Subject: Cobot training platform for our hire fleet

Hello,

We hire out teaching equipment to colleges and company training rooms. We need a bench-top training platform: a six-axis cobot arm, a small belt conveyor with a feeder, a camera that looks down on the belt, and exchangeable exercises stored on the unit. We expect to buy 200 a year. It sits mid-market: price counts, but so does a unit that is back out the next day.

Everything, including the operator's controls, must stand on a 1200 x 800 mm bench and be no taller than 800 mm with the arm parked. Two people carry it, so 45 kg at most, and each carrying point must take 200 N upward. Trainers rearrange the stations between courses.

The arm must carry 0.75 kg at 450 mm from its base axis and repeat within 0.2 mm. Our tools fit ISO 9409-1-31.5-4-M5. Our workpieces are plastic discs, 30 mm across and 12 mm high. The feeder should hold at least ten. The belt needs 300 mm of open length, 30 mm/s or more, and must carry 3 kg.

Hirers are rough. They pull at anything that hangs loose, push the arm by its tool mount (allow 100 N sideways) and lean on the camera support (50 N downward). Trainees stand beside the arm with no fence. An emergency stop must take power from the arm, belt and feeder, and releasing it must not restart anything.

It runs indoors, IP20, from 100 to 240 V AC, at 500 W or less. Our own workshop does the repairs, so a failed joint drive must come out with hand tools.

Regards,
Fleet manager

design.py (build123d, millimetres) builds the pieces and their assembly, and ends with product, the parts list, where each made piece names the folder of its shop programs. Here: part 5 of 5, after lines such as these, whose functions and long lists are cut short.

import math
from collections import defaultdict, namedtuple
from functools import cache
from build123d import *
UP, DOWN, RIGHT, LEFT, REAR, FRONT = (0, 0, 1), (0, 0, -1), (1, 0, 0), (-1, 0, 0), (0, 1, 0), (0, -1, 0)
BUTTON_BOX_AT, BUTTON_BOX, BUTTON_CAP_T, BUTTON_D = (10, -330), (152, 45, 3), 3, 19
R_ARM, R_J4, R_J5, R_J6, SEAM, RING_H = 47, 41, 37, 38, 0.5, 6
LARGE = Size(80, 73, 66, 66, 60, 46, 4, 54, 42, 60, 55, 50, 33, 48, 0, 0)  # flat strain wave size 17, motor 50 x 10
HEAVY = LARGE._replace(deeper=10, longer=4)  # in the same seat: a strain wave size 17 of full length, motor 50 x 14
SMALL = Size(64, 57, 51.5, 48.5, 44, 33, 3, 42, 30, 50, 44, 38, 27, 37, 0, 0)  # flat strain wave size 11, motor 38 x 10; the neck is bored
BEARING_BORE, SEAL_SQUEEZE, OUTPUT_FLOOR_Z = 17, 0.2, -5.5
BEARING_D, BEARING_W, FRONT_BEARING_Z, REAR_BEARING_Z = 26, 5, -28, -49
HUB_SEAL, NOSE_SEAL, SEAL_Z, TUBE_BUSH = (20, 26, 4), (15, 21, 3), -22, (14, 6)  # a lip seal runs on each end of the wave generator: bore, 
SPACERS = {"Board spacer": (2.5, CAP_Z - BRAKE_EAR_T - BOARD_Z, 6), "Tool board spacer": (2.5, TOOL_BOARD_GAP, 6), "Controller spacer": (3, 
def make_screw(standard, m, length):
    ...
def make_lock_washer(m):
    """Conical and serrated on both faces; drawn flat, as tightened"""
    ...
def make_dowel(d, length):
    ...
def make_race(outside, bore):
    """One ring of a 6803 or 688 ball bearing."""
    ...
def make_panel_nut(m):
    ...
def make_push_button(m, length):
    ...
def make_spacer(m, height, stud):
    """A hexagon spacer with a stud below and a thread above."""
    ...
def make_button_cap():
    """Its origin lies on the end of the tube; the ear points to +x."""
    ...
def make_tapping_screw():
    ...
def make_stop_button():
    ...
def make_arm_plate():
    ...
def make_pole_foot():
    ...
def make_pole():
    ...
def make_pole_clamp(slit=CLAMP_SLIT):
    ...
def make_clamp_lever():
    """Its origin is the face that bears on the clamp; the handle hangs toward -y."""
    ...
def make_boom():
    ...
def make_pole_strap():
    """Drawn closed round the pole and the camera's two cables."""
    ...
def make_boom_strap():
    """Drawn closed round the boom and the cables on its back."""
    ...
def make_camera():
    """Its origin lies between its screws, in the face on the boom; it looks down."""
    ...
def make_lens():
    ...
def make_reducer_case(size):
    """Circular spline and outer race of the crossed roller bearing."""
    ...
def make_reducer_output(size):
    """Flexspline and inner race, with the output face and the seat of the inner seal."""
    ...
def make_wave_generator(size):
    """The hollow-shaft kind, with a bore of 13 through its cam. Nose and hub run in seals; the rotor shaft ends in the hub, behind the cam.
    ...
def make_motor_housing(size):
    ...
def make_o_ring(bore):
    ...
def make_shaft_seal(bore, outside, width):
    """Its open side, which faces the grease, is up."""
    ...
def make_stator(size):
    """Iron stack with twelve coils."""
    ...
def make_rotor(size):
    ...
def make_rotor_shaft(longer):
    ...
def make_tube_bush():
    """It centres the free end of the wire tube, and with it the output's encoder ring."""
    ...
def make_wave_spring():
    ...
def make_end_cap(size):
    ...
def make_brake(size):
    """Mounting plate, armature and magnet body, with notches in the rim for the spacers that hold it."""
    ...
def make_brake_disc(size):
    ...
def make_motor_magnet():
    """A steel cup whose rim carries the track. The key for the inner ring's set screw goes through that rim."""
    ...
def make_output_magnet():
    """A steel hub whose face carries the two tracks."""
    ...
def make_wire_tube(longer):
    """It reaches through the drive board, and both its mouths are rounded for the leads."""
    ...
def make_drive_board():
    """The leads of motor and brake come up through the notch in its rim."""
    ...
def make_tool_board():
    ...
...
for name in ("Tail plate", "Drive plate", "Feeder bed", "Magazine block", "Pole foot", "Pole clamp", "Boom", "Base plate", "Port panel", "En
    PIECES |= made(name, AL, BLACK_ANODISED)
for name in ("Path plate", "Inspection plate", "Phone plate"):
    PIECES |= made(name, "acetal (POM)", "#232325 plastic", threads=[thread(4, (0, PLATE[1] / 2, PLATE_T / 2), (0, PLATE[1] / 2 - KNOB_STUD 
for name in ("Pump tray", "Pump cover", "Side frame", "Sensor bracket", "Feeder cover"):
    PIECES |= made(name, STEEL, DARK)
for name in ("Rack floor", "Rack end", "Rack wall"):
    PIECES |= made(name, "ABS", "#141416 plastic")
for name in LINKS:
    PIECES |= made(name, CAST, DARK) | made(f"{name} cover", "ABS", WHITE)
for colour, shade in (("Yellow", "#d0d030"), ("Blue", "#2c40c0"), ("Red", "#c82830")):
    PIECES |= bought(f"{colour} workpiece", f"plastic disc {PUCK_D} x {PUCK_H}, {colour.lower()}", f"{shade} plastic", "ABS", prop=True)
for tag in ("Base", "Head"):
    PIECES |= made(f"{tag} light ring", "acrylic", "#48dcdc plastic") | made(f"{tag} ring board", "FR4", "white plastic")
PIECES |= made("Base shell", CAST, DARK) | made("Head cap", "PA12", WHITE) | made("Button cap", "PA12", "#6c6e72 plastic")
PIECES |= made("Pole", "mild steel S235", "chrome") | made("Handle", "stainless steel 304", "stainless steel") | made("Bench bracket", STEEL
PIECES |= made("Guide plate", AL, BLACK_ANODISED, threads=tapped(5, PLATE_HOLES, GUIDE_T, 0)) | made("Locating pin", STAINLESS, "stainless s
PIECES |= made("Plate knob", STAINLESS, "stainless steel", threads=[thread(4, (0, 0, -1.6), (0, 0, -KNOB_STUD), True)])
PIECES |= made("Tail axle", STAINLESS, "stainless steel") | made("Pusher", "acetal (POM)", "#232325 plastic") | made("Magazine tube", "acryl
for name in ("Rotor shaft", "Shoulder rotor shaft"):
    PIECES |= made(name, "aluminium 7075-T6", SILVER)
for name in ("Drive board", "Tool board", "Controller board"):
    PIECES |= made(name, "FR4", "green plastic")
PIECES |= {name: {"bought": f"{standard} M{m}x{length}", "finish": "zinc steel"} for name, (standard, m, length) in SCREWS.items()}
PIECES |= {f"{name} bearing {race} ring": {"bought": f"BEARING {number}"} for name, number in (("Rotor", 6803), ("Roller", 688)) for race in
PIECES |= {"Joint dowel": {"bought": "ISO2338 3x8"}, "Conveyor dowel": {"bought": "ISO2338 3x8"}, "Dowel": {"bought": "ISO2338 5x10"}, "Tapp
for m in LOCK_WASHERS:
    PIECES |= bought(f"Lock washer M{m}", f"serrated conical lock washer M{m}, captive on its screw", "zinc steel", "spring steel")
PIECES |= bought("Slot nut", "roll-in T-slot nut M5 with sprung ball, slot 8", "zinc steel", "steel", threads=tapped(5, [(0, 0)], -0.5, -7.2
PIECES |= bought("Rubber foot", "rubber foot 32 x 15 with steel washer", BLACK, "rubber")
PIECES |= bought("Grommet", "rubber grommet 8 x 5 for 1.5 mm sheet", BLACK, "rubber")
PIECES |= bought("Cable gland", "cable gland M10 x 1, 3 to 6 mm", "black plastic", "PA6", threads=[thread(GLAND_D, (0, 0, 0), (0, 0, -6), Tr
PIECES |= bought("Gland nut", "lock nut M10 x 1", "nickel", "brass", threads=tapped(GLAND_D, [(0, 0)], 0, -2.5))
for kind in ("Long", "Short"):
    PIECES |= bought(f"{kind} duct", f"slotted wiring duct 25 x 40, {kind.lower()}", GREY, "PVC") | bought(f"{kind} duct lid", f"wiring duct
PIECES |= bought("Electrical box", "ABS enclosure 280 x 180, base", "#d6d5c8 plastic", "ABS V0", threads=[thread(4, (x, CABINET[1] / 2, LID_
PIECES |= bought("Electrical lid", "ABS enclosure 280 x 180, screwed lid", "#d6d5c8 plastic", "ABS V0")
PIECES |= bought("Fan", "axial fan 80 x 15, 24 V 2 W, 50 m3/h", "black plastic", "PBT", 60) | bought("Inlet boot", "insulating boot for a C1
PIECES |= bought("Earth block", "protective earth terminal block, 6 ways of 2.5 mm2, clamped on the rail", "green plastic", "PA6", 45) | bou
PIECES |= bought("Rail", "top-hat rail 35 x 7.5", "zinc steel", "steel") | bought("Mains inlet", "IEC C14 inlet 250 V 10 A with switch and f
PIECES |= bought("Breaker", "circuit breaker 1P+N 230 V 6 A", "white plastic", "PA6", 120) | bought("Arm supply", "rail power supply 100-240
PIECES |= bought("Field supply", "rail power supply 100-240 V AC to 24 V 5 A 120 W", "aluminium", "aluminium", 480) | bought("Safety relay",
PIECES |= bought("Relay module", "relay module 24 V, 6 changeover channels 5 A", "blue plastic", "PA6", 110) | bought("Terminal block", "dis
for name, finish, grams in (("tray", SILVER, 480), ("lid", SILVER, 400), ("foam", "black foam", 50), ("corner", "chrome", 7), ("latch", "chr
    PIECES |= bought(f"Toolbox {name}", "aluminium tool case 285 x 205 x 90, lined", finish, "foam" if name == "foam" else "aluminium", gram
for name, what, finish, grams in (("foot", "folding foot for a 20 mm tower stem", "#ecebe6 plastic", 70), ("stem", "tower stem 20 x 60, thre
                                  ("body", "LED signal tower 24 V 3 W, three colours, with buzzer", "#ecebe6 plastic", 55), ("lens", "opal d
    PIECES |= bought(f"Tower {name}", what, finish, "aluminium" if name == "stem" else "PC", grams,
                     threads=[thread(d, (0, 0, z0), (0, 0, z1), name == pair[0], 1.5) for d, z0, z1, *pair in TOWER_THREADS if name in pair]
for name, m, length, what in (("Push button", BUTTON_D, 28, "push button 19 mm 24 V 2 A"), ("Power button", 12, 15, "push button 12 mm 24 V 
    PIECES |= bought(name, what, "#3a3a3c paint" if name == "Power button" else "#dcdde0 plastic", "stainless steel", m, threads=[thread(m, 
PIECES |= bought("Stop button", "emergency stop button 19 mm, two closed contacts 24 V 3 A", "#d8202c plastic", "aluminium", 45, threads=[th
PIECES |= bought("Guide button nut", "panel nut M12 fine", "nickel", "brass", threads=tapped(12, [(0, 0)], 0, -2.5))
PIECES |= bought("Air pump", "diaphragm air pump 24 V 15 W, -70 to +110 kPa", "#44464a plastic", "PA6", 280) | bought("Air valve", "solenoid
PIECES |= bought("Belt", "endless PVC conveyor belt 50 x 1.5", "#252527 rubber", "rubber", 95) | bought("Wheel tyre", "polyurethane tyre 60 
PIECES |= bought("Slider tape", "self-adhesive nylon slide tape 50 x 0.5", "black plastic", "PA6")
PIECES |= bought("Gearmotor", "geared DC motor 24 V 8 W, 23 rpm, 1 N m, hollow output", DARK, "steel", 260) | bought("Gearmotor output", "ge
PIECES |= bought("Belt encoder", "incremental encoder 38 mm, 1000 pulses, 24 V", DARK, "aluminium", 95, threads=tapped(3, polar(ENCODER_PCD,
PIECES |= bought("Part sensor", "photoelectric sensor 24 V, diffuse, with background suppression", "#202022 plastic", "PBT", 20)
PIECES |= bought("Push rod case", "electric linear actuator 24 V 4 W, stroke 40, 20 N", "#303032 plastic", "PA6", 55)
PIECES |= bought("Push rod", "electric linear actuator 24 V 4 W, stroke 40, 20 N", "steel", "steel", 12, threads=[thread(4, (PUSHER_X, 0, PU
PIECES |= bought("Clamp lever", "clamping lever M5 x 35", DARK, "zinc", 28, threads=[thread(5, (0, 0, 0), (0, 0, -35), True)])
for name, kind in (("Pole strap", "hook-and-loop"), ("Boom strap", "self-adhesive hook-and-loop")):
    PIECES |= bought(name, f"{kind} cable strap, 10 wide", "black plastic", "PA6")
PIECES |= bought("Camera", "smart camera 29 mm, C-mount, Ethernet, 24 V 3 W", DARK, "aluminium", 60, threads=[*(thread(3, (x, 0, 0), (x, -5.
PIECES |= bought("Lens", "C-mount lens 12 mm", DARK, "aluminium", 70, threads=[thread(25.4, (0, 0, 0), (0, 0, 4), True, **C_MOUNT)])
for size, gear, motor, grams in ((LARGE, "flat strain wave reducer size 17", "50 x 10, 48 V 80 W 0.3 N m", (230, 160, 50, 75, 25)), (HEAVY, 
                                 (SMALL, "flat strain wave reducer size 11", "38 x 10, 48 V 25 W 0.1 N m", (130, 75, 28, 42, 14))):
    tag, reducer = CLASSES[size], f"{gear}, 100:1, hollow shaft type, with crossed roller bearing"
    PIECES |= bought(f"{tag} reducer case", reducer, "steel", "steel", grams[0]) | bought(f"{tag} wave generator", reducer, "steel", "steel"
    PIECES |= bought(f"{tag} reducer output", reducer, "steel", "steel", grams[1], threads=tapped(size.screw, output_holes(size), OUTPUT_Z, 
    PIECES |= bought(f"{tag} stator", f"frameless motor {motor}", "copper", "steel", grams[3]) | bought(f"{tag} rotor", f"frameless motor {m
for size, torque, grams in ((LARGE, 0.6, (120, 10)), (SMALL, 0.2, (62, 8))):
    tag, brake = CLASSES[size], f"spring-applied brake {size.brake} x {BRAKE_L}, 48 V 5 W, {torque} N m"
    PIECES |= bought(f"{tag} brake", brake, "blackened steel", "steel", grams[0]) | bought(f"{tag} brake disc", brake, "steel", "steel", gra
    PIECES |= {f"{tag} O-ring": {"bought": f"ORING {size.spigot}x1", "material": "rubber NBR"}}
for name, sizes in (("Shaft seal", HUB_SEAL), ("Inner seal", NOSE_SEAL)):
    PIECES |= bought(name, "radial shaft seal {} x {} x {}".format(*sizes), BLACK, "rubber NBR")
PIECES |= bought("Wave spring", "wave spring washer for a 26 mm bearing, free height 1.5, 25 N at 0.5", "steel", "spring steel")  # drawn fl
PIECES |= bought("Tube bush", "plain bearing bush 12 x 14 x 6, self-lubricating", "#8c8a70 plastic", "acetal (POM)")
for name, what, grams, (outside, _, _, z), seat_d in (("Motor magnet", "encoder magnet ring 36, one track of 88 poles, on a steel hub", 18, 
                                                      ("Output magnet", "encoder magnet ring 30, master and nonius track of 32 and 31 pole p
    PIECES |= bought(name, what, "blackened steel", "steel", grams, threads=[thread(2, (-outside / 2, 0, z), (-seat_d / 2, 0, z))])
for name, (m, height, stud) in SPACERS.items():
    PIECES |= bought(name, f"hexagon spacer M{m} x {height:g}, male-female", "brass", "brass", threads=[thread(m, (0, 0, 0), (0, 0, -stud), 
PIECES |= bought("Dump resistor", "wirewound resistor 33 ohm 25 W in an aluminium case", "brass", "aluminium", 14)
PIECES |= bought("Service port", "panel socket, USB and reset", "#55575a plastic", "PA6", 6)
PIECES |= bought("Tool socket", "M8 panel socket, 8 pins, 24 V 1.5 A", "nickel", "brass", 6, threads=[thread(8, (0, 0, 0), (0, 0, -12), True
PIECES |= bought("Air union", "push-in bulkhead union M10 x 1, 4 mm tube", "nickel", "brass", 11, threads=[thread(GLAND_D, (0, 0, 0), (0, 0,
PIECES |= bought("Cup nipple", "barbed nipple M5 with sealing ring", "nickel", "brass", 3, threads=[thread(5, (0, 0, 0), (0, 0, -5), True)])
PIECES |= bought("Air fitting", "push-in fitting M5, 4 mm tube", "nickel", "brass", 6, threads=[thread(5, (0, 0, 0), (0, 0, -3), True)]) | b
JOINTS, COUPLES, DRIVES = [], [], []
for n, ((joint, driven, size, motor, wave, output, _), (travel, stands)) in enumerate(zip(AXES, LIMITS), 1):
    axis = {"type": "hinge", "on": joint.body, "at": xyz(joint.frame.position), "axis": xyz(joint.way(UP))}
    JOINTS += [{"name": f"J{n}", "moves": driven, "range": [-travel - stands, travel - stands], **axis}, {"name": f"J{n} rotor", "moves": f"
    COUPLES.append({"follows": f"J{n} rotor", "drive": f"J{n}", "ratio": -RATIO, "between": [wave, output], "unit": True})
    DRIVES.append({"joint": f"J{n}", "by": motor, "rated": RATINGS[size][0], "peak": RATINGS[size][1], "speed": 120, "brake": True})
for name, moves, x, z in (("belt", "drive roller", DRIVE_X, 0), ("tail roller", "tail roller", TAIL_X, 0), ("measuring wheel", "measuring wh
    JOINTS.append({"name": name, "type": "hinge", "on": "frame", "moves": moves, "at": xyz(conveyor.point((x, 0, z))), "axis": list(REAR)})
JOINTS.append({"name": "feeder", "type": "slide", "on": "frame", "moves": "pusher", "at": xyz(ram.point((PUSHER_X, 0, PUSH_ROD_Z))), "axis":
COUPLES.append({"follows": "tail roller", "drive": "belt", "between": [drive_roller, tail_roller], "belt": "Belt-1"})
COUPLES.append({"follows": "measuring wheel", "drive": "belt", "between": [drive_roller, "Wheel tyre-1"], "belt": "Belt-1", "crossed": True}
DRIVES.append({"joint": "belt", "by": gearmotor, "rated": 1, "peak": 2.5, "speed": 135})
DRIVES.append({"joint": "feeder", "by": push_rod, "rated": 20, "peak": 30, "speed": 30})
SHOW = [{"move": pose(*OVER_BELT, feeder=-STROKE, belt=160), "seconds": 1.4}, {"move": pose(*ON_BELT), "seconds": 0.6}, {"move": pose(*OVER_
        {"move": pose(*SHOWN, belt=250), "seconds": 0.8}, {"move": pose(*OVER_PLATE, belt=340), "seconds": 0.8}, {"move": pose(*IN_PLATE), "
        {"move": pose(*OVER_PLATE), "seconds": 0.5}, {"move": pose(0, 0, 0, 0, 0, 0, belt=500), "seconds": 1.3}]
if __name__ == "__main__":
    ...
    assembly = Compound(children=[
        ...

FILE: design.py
        *[at * make_push_button(BUTTON_D, 28) for at in COPIES["Push button"]],  # Push button
        COPIES["Stop button"][0] * make_stop_button(),  # Stop button-1
        *[at * make_button_cap() for at in COPIES["Button cap"]],  # Button cap

        *[at * make_tapping_screw() for at in COPIES["Tapping screw"]],  # Tapping screw
        COPIES["Base plate"][0] * make_base_plate(),  # Base plate-1
        COPIES["Dump resistor"][0] * make_dump_resistor(),  # Dump resistor-1
        *[at * make_spacer(*SPACERS["Controller spacer"]) for at in COPIES["Controller spacer"]],  # Controller spacer
        COPIES["Controller board"][0] * make_controller_board(),  # Controller board-1
        COPIES["Base shell"][0] * make_base_shell(),  # Base shell-1
        COPIES["Power button"][0] * make_push_button(12, 15),  # Power button-1
        COPIES["Service port"][0] * make_service_port(),  # Service port-1
        COPIES["Port panel"][0] * make_port_panel(),  # Port panel-1
        COPIES["Air union"][0] * make_air_union(),  # Air union-1
        COPIES["Base ring board"][0] * make_ring_board(R_ARM, LARGE),  # Base ring board-1
        COPIES["Base light ring"][0] * make_light_ring(R_ARM, LARGE),  # Base light ring-1
        *[at * make_motor_housing(LARGE) for at in COPIES["Arm motor housing"]],  # Arm motor housing
        *[at * make_shaft_seal(*HUB_SEAL) for at in COPIES["Shaft seal"]],  # Shaft seal
        *[at * make_shaft_seal(*NOSE_SEAL) for at in COPIES["Inner seal"]],  # Inner seal
        *[at * make_stator(LARGE) for at in COPIES["Arm stator"]],  # Arm stator
        *[at * make_rotor_shaft(0) for at in COPIES["Rotor shaft"]],  # Rotor shaft
        *[at * make_rotor(LARGE) for at in COPIES["Arm rotor"]],  # Arm rotor
        *[at * make_race(19.9, BEARING_BORE) for at in COPIES["Rotor bearing inner ring"]],  # Rotor bearing inner ring
        *[at * make_race(BEARING_D, 20) for at in COPIES["Rotor bearing outer ring"]],  # Rotor bearing outer ring
        *[at * make_wave_spring() for at in COPIES["Wave spring"]],  # Wave spring
        *[at * make_end_cap(LARGE) for at in COPIES["Arm end cap"]],  # Arm end cap
        *[at * make_tube_bush() for at in COPIES["Tube bush"]],  # Tube bush
        *[at * make_brake(LARGE) for at in COPIES["Arm brake"]],  # Arm brake
        *[at * make_brake_disc(LARGE) for at in COPIES["Arm brake disc"]],  # Arm brake disc
        *[at * make_spacer(*SPACERS["Board spacer"]) for at in COPIES["Board spacer"]],  # Board spacer
        *[at * make_motor_magnet() for at in COPIES["Motor magnet"]],  # Motor magnet
        *[at * make_o_ring(LARGE.spigot) for at in COPIES["Arm O-ring"]],  # Arm O-ring
        *[at * make_reducer_case(LARGE) for at in COPIES["Arm reducer case"]],  # Arm reducer case
        *[at * make_reducer_output(LARGE) for at in COPIES["Arm reducer output"]],  # Arm reducer output
        *[at * make_wave_generator(LARGE) for at in COPIES["Arm wave generator"]],  # Arm wave generator
        *[at * make_wire_tube(0) for at in COPIES["Wire tube"]],  # Wire tube
        *[at * make_output_magnet() for at in COPIES["Output magnet"]],  # Output magnet
        *[at * make_dowel(3, 8) for at in COPIES["Joint dowel"]],  # Joint dowel
        *[at * make_drive_board() for at in COPIES["Drive board"]],  # Drive board
        COPIES["Shoulder"][0] * make_link("Shoulder"),  # Shoulder-1
        COPIES["Shoulder motor housing"][0] * make_motor_housing(HEAVY),  # Shoulder motor housing-1
        COPIES["Shoulder stator"][0] * make_stator(HEAVY),  # Shoulder stator-1
        COPIES["Shoulder rotor shaft"][0] * make_rotor_shaft(HEAVY.longer),  # Shoulder rotor shaft-1
        COPIES["Shoulder rotor"][0] * make_rotor(HEAVY),  # Shoulder rotor-1
        COPIES["Shoulder wave generator"][0] * make_wave_generator(HEAVY),  # Shoulder wave generator-1
        COPIES["Shoulder reducer case"][0] * make_reducer_case(HEAVY),  # Shoulder reducer case-1
        COPIES["Shoulder reducer output"][0] * make_reducer_output(HEAVY),  # Shoulder reducer output-1
        COPIES["Shoulder wire tube"][0] * make_wire_tube(HEAVY.deeper + HEAVY.longer),  # Shoulder wire tube-1
        COPIES["Upper arm"][0] * make_link("Upper arm"),  # Upper arm-1
        COPIES["Forearm"][0] * make_link("Forearm"),  # Forearm-1
        *[at * make_motor_housing(SMALL) for at in COPIES["Wrist motor housing"]],  # Wrist motor housing
        *[at * make_stator(SMALL) for at in COPIES["Wrist stator"]],  # Wrist stator
        *[at * make_rotor(SMALL) for at in COPIES["Wrist rotor"]],  # Wrist rotor
        *[at * make_end_cap(SMALL) for at in COPIES["Wrist end cap"]],  # Wrist end cap
        *[at * make_brake(SMALL) for at in COPIES["Wrist brake"]],  # Wrist brake
        *[at * make_brake_disc(SMALL) for at in COPIES["Wrist brake disc"]],  # Wrist brake disc
        *[at * make_o_ring(SMALL.spigot) for at in COPIES["Wrist O-ring"]],  # Wrist O-ring
        *[at * make_reducer_case(SMALL) for at in COPIES["Wrist reducer case"]],  # Wrist reducer case
        *[at * make_reducer_output(SMALL) for at in COPIES["Wrist reducer output"]],  # Wrist reducer output
        *[at * make_wave_generator(SMALL) for at in COPIES["Wrist wave generator"]],  # Wrist wave generator
        COPIES["Wrist"][0] * make_link("Wrist"),  # Wrist-1
        COPIES["Head"][0] * make_link("Head"),  # Head-1
        COPIES["Head ring board"][0] * make_ring_board(R_J6, SMALL),  # Head ring board-1
        COPIES["Head light ring"][0] * make_light_ring(R_J6, SMALL),  # Head light ring-1
        *[at * make_spacer(*SPACERS["Tool board spacer"]) for at in COPIES["Tool board spacer"]],  # Tool board spacer
        COPIES["Tool board"][0] * make_tool_board(),  # Tool board-1
        COPIES["Tool housing"][0] * make_tool_housing(),  # Tool housing-1
        COPIES["Tool socket"][0] * make_tool_socket(),  # Tool socket-1
        COPIES["Tool flange"][0] * make_tool_flange(),  # Tool flange-1
        COPIES["Tool plate"][0] * make_tool_plate(),  # Tool plate-1
        *[at * make_dowel(5, 10) for at in COPIES["Dowel"]],  # Dowel
        COPIES["Suction stem"][0] * make_suction_stem(),  # Suction stem-1
        COPIES["Air fitting"][0] * make_air_fitting(),  # Air fitting-1
        COPIES["Cup nipple"][0] * make_cup_nipple(),  # Cup nipple-1
        COPIES["Suction cup"][0] * make_suction_cup(),  # Suction cup-1
        COPIES["Arm plate"][0] * make_arm_plate(),  # Arm plate-1
        COPIES["Shoulder cover"][0] * make_cover("Shoulder"),  # Shoulder cover-1
        COPIES["Upper arm cover"][0] * make_cover("Upper arm"),  # Upper arm cover-1
        COPIES["Forearm cover"][0] * make_cover("Forearm"),  # Forearm cover-1
        COPIES["Wrist cover"][0] * make_cover("Wrist"),  # Wrist cover-1
        COPIES["Head cover"][0] * make_cover("Head"),  # Head cover-1
        COPIES["Head cap"][0] * make_head_cap(),  # Head cap-1
        COPIES["Guide button"][0] * make_push_button(12, 15),  # Guide button-1
        COPIES["Guide button nut"][0] * make_panel_nut(12),  # Guide button nut-1
        COPIES["Pole foot"][0] * make_pole_foot(),  # Pole foot-1
        COPIES["Pole"][0] * make_pole(),  # Pole-1
        COPIES["Pole clamp"][0] * make_pole_clamp(),  # Pole clamp-1
        COPIES["Clamp lever"][0] * make_clamp_lever(),  # Clamp lever-1
        COPIES["Boom"][0] * make_boom(),  # Boom-1
        *[at * make_pole_strap() for at in COPIES["Pole strap"]],  # Pole strap
        *[at * make_boom_strap() for at in COPIES["Boom strap"]],  # Boom strap
        COPIES["Camera"][0] * make_camera(),  # Camera-1
        COPIES["Lens"][0] * make_lens(),  # Lens-1
        *[at * make_lock_washer(3) for at in COPIES["Lock washer M3"]],  # Lock washer M3
        *[at * make_lock_washer(4) for at in COPIES["Lock washer M4"]],  # Lock washer M4
        *[at * make_lock_washer(5) for at in COPIES["Lock washer M5"]],  # Lock washer M5
        *[at * make_screw(*SCREWS["Button screw M3x10"]) for at in COPIES["Button screw M3x10"]],  # Button screw M3x10
        *[at * make_screw(*SCREWS["Button screw M3x6"]) for at in COPIES["Button screw M3x6"]],  # Button screw M3x6
        *[at * make_screw(*SCREWS["Button screw M3x8"]) for at in COPIES["Button screw M3x8"]],  # Button screw M3x8
        *[at * make_screw(*SCREWS["Button screw M4x12"]) for at in COPIES["Button screw M4x12"]],  # Button screw M4x12
        *[at * make_screw(*SCREWS["Button screw M4x16"]) for at in COPIES["Button screw M4x16"]],  # Button screw M4x16

        *[at * make_screw(*SCREWS["Button screw M4x25"]) for at in COPIES["Button screw M4x25"]],  # Button screw M4x25
        *[at * make_screw(*SCREWS["Button screw M5x10"]) for at in COPIES["Button screw M5x10"]],  # Button screw M5x10
        *[at * make_screw(*SCREWS["Button screw M5x12"]) for at in COPIES["Button screw M5x12"]],  # Button screw M5x12
        *[at * make_screw(*SCREWS["Button screw M5x8"]) for at in COPIES["Button screw M5x8"]],  # Button screw M5x8
        *[at * make_screw(*SCREWS["Cap screw M2.5x10"]) for at in COPIES["Cap screw M2.5x10"]],  # Cap screw M2.5x10
        *[at * make_screw(*SCREWS["Cap screw M2.5x16"]) for at in COPIES["Cap screw M2.5x16"]],  # Cap screw M2.5x16
        *[at * make_screw(*SCREWS["Cap screw M2.5x6"]) for at in COPIES["Cap screw M2.5x6"]],  # Cap screw M2.5x6
        *[at * make_screw(*SCREWS["Cap screw M3x10"]) for at in COPIES["Cap screw M3x10"]],  # Cap screw M3x10
        *[at * make_screw(*SCREWS["Cap screw M3x12"]) for at in COPIES["Cap screw M3x12"]],  # Cap screw M3x12
        *[at * make_screw(*SCREWS["Cap screw M3x25"]) for at in COPIES["Cap screw M3x25"]],  # Cap screw M3x25
        *[at * make_screw(*SCREWS["Cap screw M3x30"]) for at in COPIES["Cap screw M3x30"]],  # Cap screw M3x30
        *[at * make_screw(*SCREWS["Cap screw M3x6"]) for at in COPIES["Cap screw M3x6"]],  # Cap screw M3x6
        *[at * make_screw(*SCREWS["Cap screw M3x8"]) for at in COPIES["Cap screw M3x8"]],  # Cap screw M3x8
        *[at * make_screw(*SCREWS["Cap screw M4x12"]) for at in COPIES["Cap screw M4x12"]],  # Cap screw M4x12
        *[at * make_screw(*SCREWS["Cap screw M4x16"]) for at in COPIES["Cap screw M4x16"]],  # Cap screw M4x16
        *[at * make_screw(*SCREWS["Cap screw M4x8"]) for at in COPIES["Cap screw M4x8"]],  # Cap screw M4x8
        *[at * make_screw(*SCREWS["Cap screw M5x10"]) for at in COPIES["Cap screw M5x10"]],  # Cap screw M5x10
        *[at * make_screw(*SCREWS["Cap screw M5x12"]) for at in COPIES["Cap screw M5x12"]],  # Cap screw M5x12
        *[at * make_screw(*SCREWS["Cap screw M5x16"]) for at in COPIES["Cap screw M5x16"]],  # Cap screw M5x16
        *[at * make_screw(*SCREWS["Cap screw M6x12"]) for at in COPIES["Cap screw M6x12"]],  # Cap screw M6x12
        *[at * make_screw(*SCREWS["Countersunk screw M3x12"]) for at in COPIES["Countersunk screw M3x12"]],  # Countersunk screw M3x12
        *[at * make_screw(*SCREWS["Countersunk screw M4x16"]) for at in COPIES["Countersunk screw M4x16"]],  # Countersunk screw M4x16
        *[at * make_screw(*SCREWS["Countersunk screw M5x12"]) for at in COPIES["Countersunk screw M5x12"]],  # Countersunk screw M5x12
        *[at * make_screw(*SCREWS["Countersunk screw M5x16"]) for at in COPIES["Countersunk screw M5x16"]],  # Countersunk screw M5x16
        *[at * make_screw(*SCREWS["Countersunk screw M6x20"]) for at in COPIES["Countersunk screw M6x20"]],  # Countersunk screw M6x20
        *[at * make_screw(*SCREWS["Set screw M2x6"]) for at in COPIES["Set screw M2x6"]],  # Set screw M2x6
        COPIES["Set screw M3x6"][0] * make_screw(*SCREWS["Set screw M3x6"]),  # Set screw M3x6-1
        *[at * make_screw(*SCREWS["Set screw M4x4"]) for at in COPIES["Set screw M4x4"]],  # Set screw M4x4
    ])

    product = {
        "name": "Cobot arm training platform",
        "yearly": 200,
        "pieces": PIECES,
        "bodies": BODIES,
        "joins": JOINS,
        "joints": JOINTS,
        "couples": COUPLES,
        "drives": DRIVES,
        "tools": [{"on": "Suction cup-1", "at": xyz(TOOL_POINT), "payload_kg": 0.75}],  # the arm's rating; this cup pulls 4.5 N, enough for 0.15 kg
        # Mains, 100 to 240 V, 5 A: inlet with switch, fuse and boot > breaker > both supplies, all at the rear and left of the rail, under a screwed lid.
        #   The earth goes to the earth block, which bonds the rail; each supply and the deck's lug has a way of its own in it.
        # 48 V motors, 5 A: arm supply > safety relay > power port > 6.3 A fuse > twin lead from drive board to drive board > bridges and brakes (30 W).
        #   All six axes at rated torque and full speed would take 240 W more, which no move does; the controller plans within 200 W, and the phases' peak currents come from the bridges' low duty.
        #   Above 53 V the controller's chopper turns the braking energy into its resistor, 85 W while on.
        # 48 V logic, 1 A, never switched: arm supply > power port > 1 A fuse > controller, base light ring, and the quad (logic, ground, CAN pair) > drive boards > tool board, which ends the bus.
        #   Each drive board senses three phase currents and reads both magnet rings. The controller stores the turn of J1 and J6, whose brakes hold while it is off.
        #   The tool board gives the tool socket 24 V, 0.5 A, two inputs and two outputs, feeds the head's light ring and reads the guide button.
        #   The leads are torsion-rated loose cores, and their flat plugs pass the wire tubes; the air tube goes in last. All lie free along each link, and spread the twist over that length.
        # 24 V, 5 A: field supply > fused terminal block > fan, sensors, belt encoder, tower, camera, the relay module's coils and its channels for pump and valve; through the safety relay > the module's channels for belt motor and push rod (two, which reverse it).
        # Signals: field port > two ten-core cables > terminal block. Out: five relays and the tower's three colours, the buzzer with red. In: two sensors, encoder A and B, start, stop and the safety relay's state.
        # Stop: the stop button's two closed contacts hold the safety relay, which cuts the motors' 48 V and the feed of belt and push rod; the brakes then close. Controller, encoders, tower, pump and valve stay alive.
        #   The controller then lets go the relays of belt and push rod, so that the reset starts neither.
        #   The reset button is wired to the relay's monitored start, so freeing the stop button starts nothing. Start, stop and reset share its cable.
        # The camera reports place and colour to the controller's second Ethernet port.
        # Air: the valve turns the pump's suction or its delivery to the arm, and the other side to the open air > union in the port panel > through all six wire tubes > stem > nipple > cup.
        "cables": CABLES,
        "order": main.steps,
        "show": SHOW,
        "beside": BUTTON_BOX_PIECES,
        "carries": [{"on": ["Belt-1"], "newtons": 30}],
        "spec": {"grams": 38900, "volts": 230, "watts": 500, "ip": 20,  # platform 30 kg, arm 7.2 kg; camera stand and tool are estimated at 1.7 kg
                 "loads": [{"on": "Handle-1", "newtons": 200, "way": list(UP)}, {"on": "Tool flange-1", "newtons": 100, "way": list(RIGHT)}, {"on": "Boom-1", "newtons": 50, "way": list(DOWN)}]},
    }
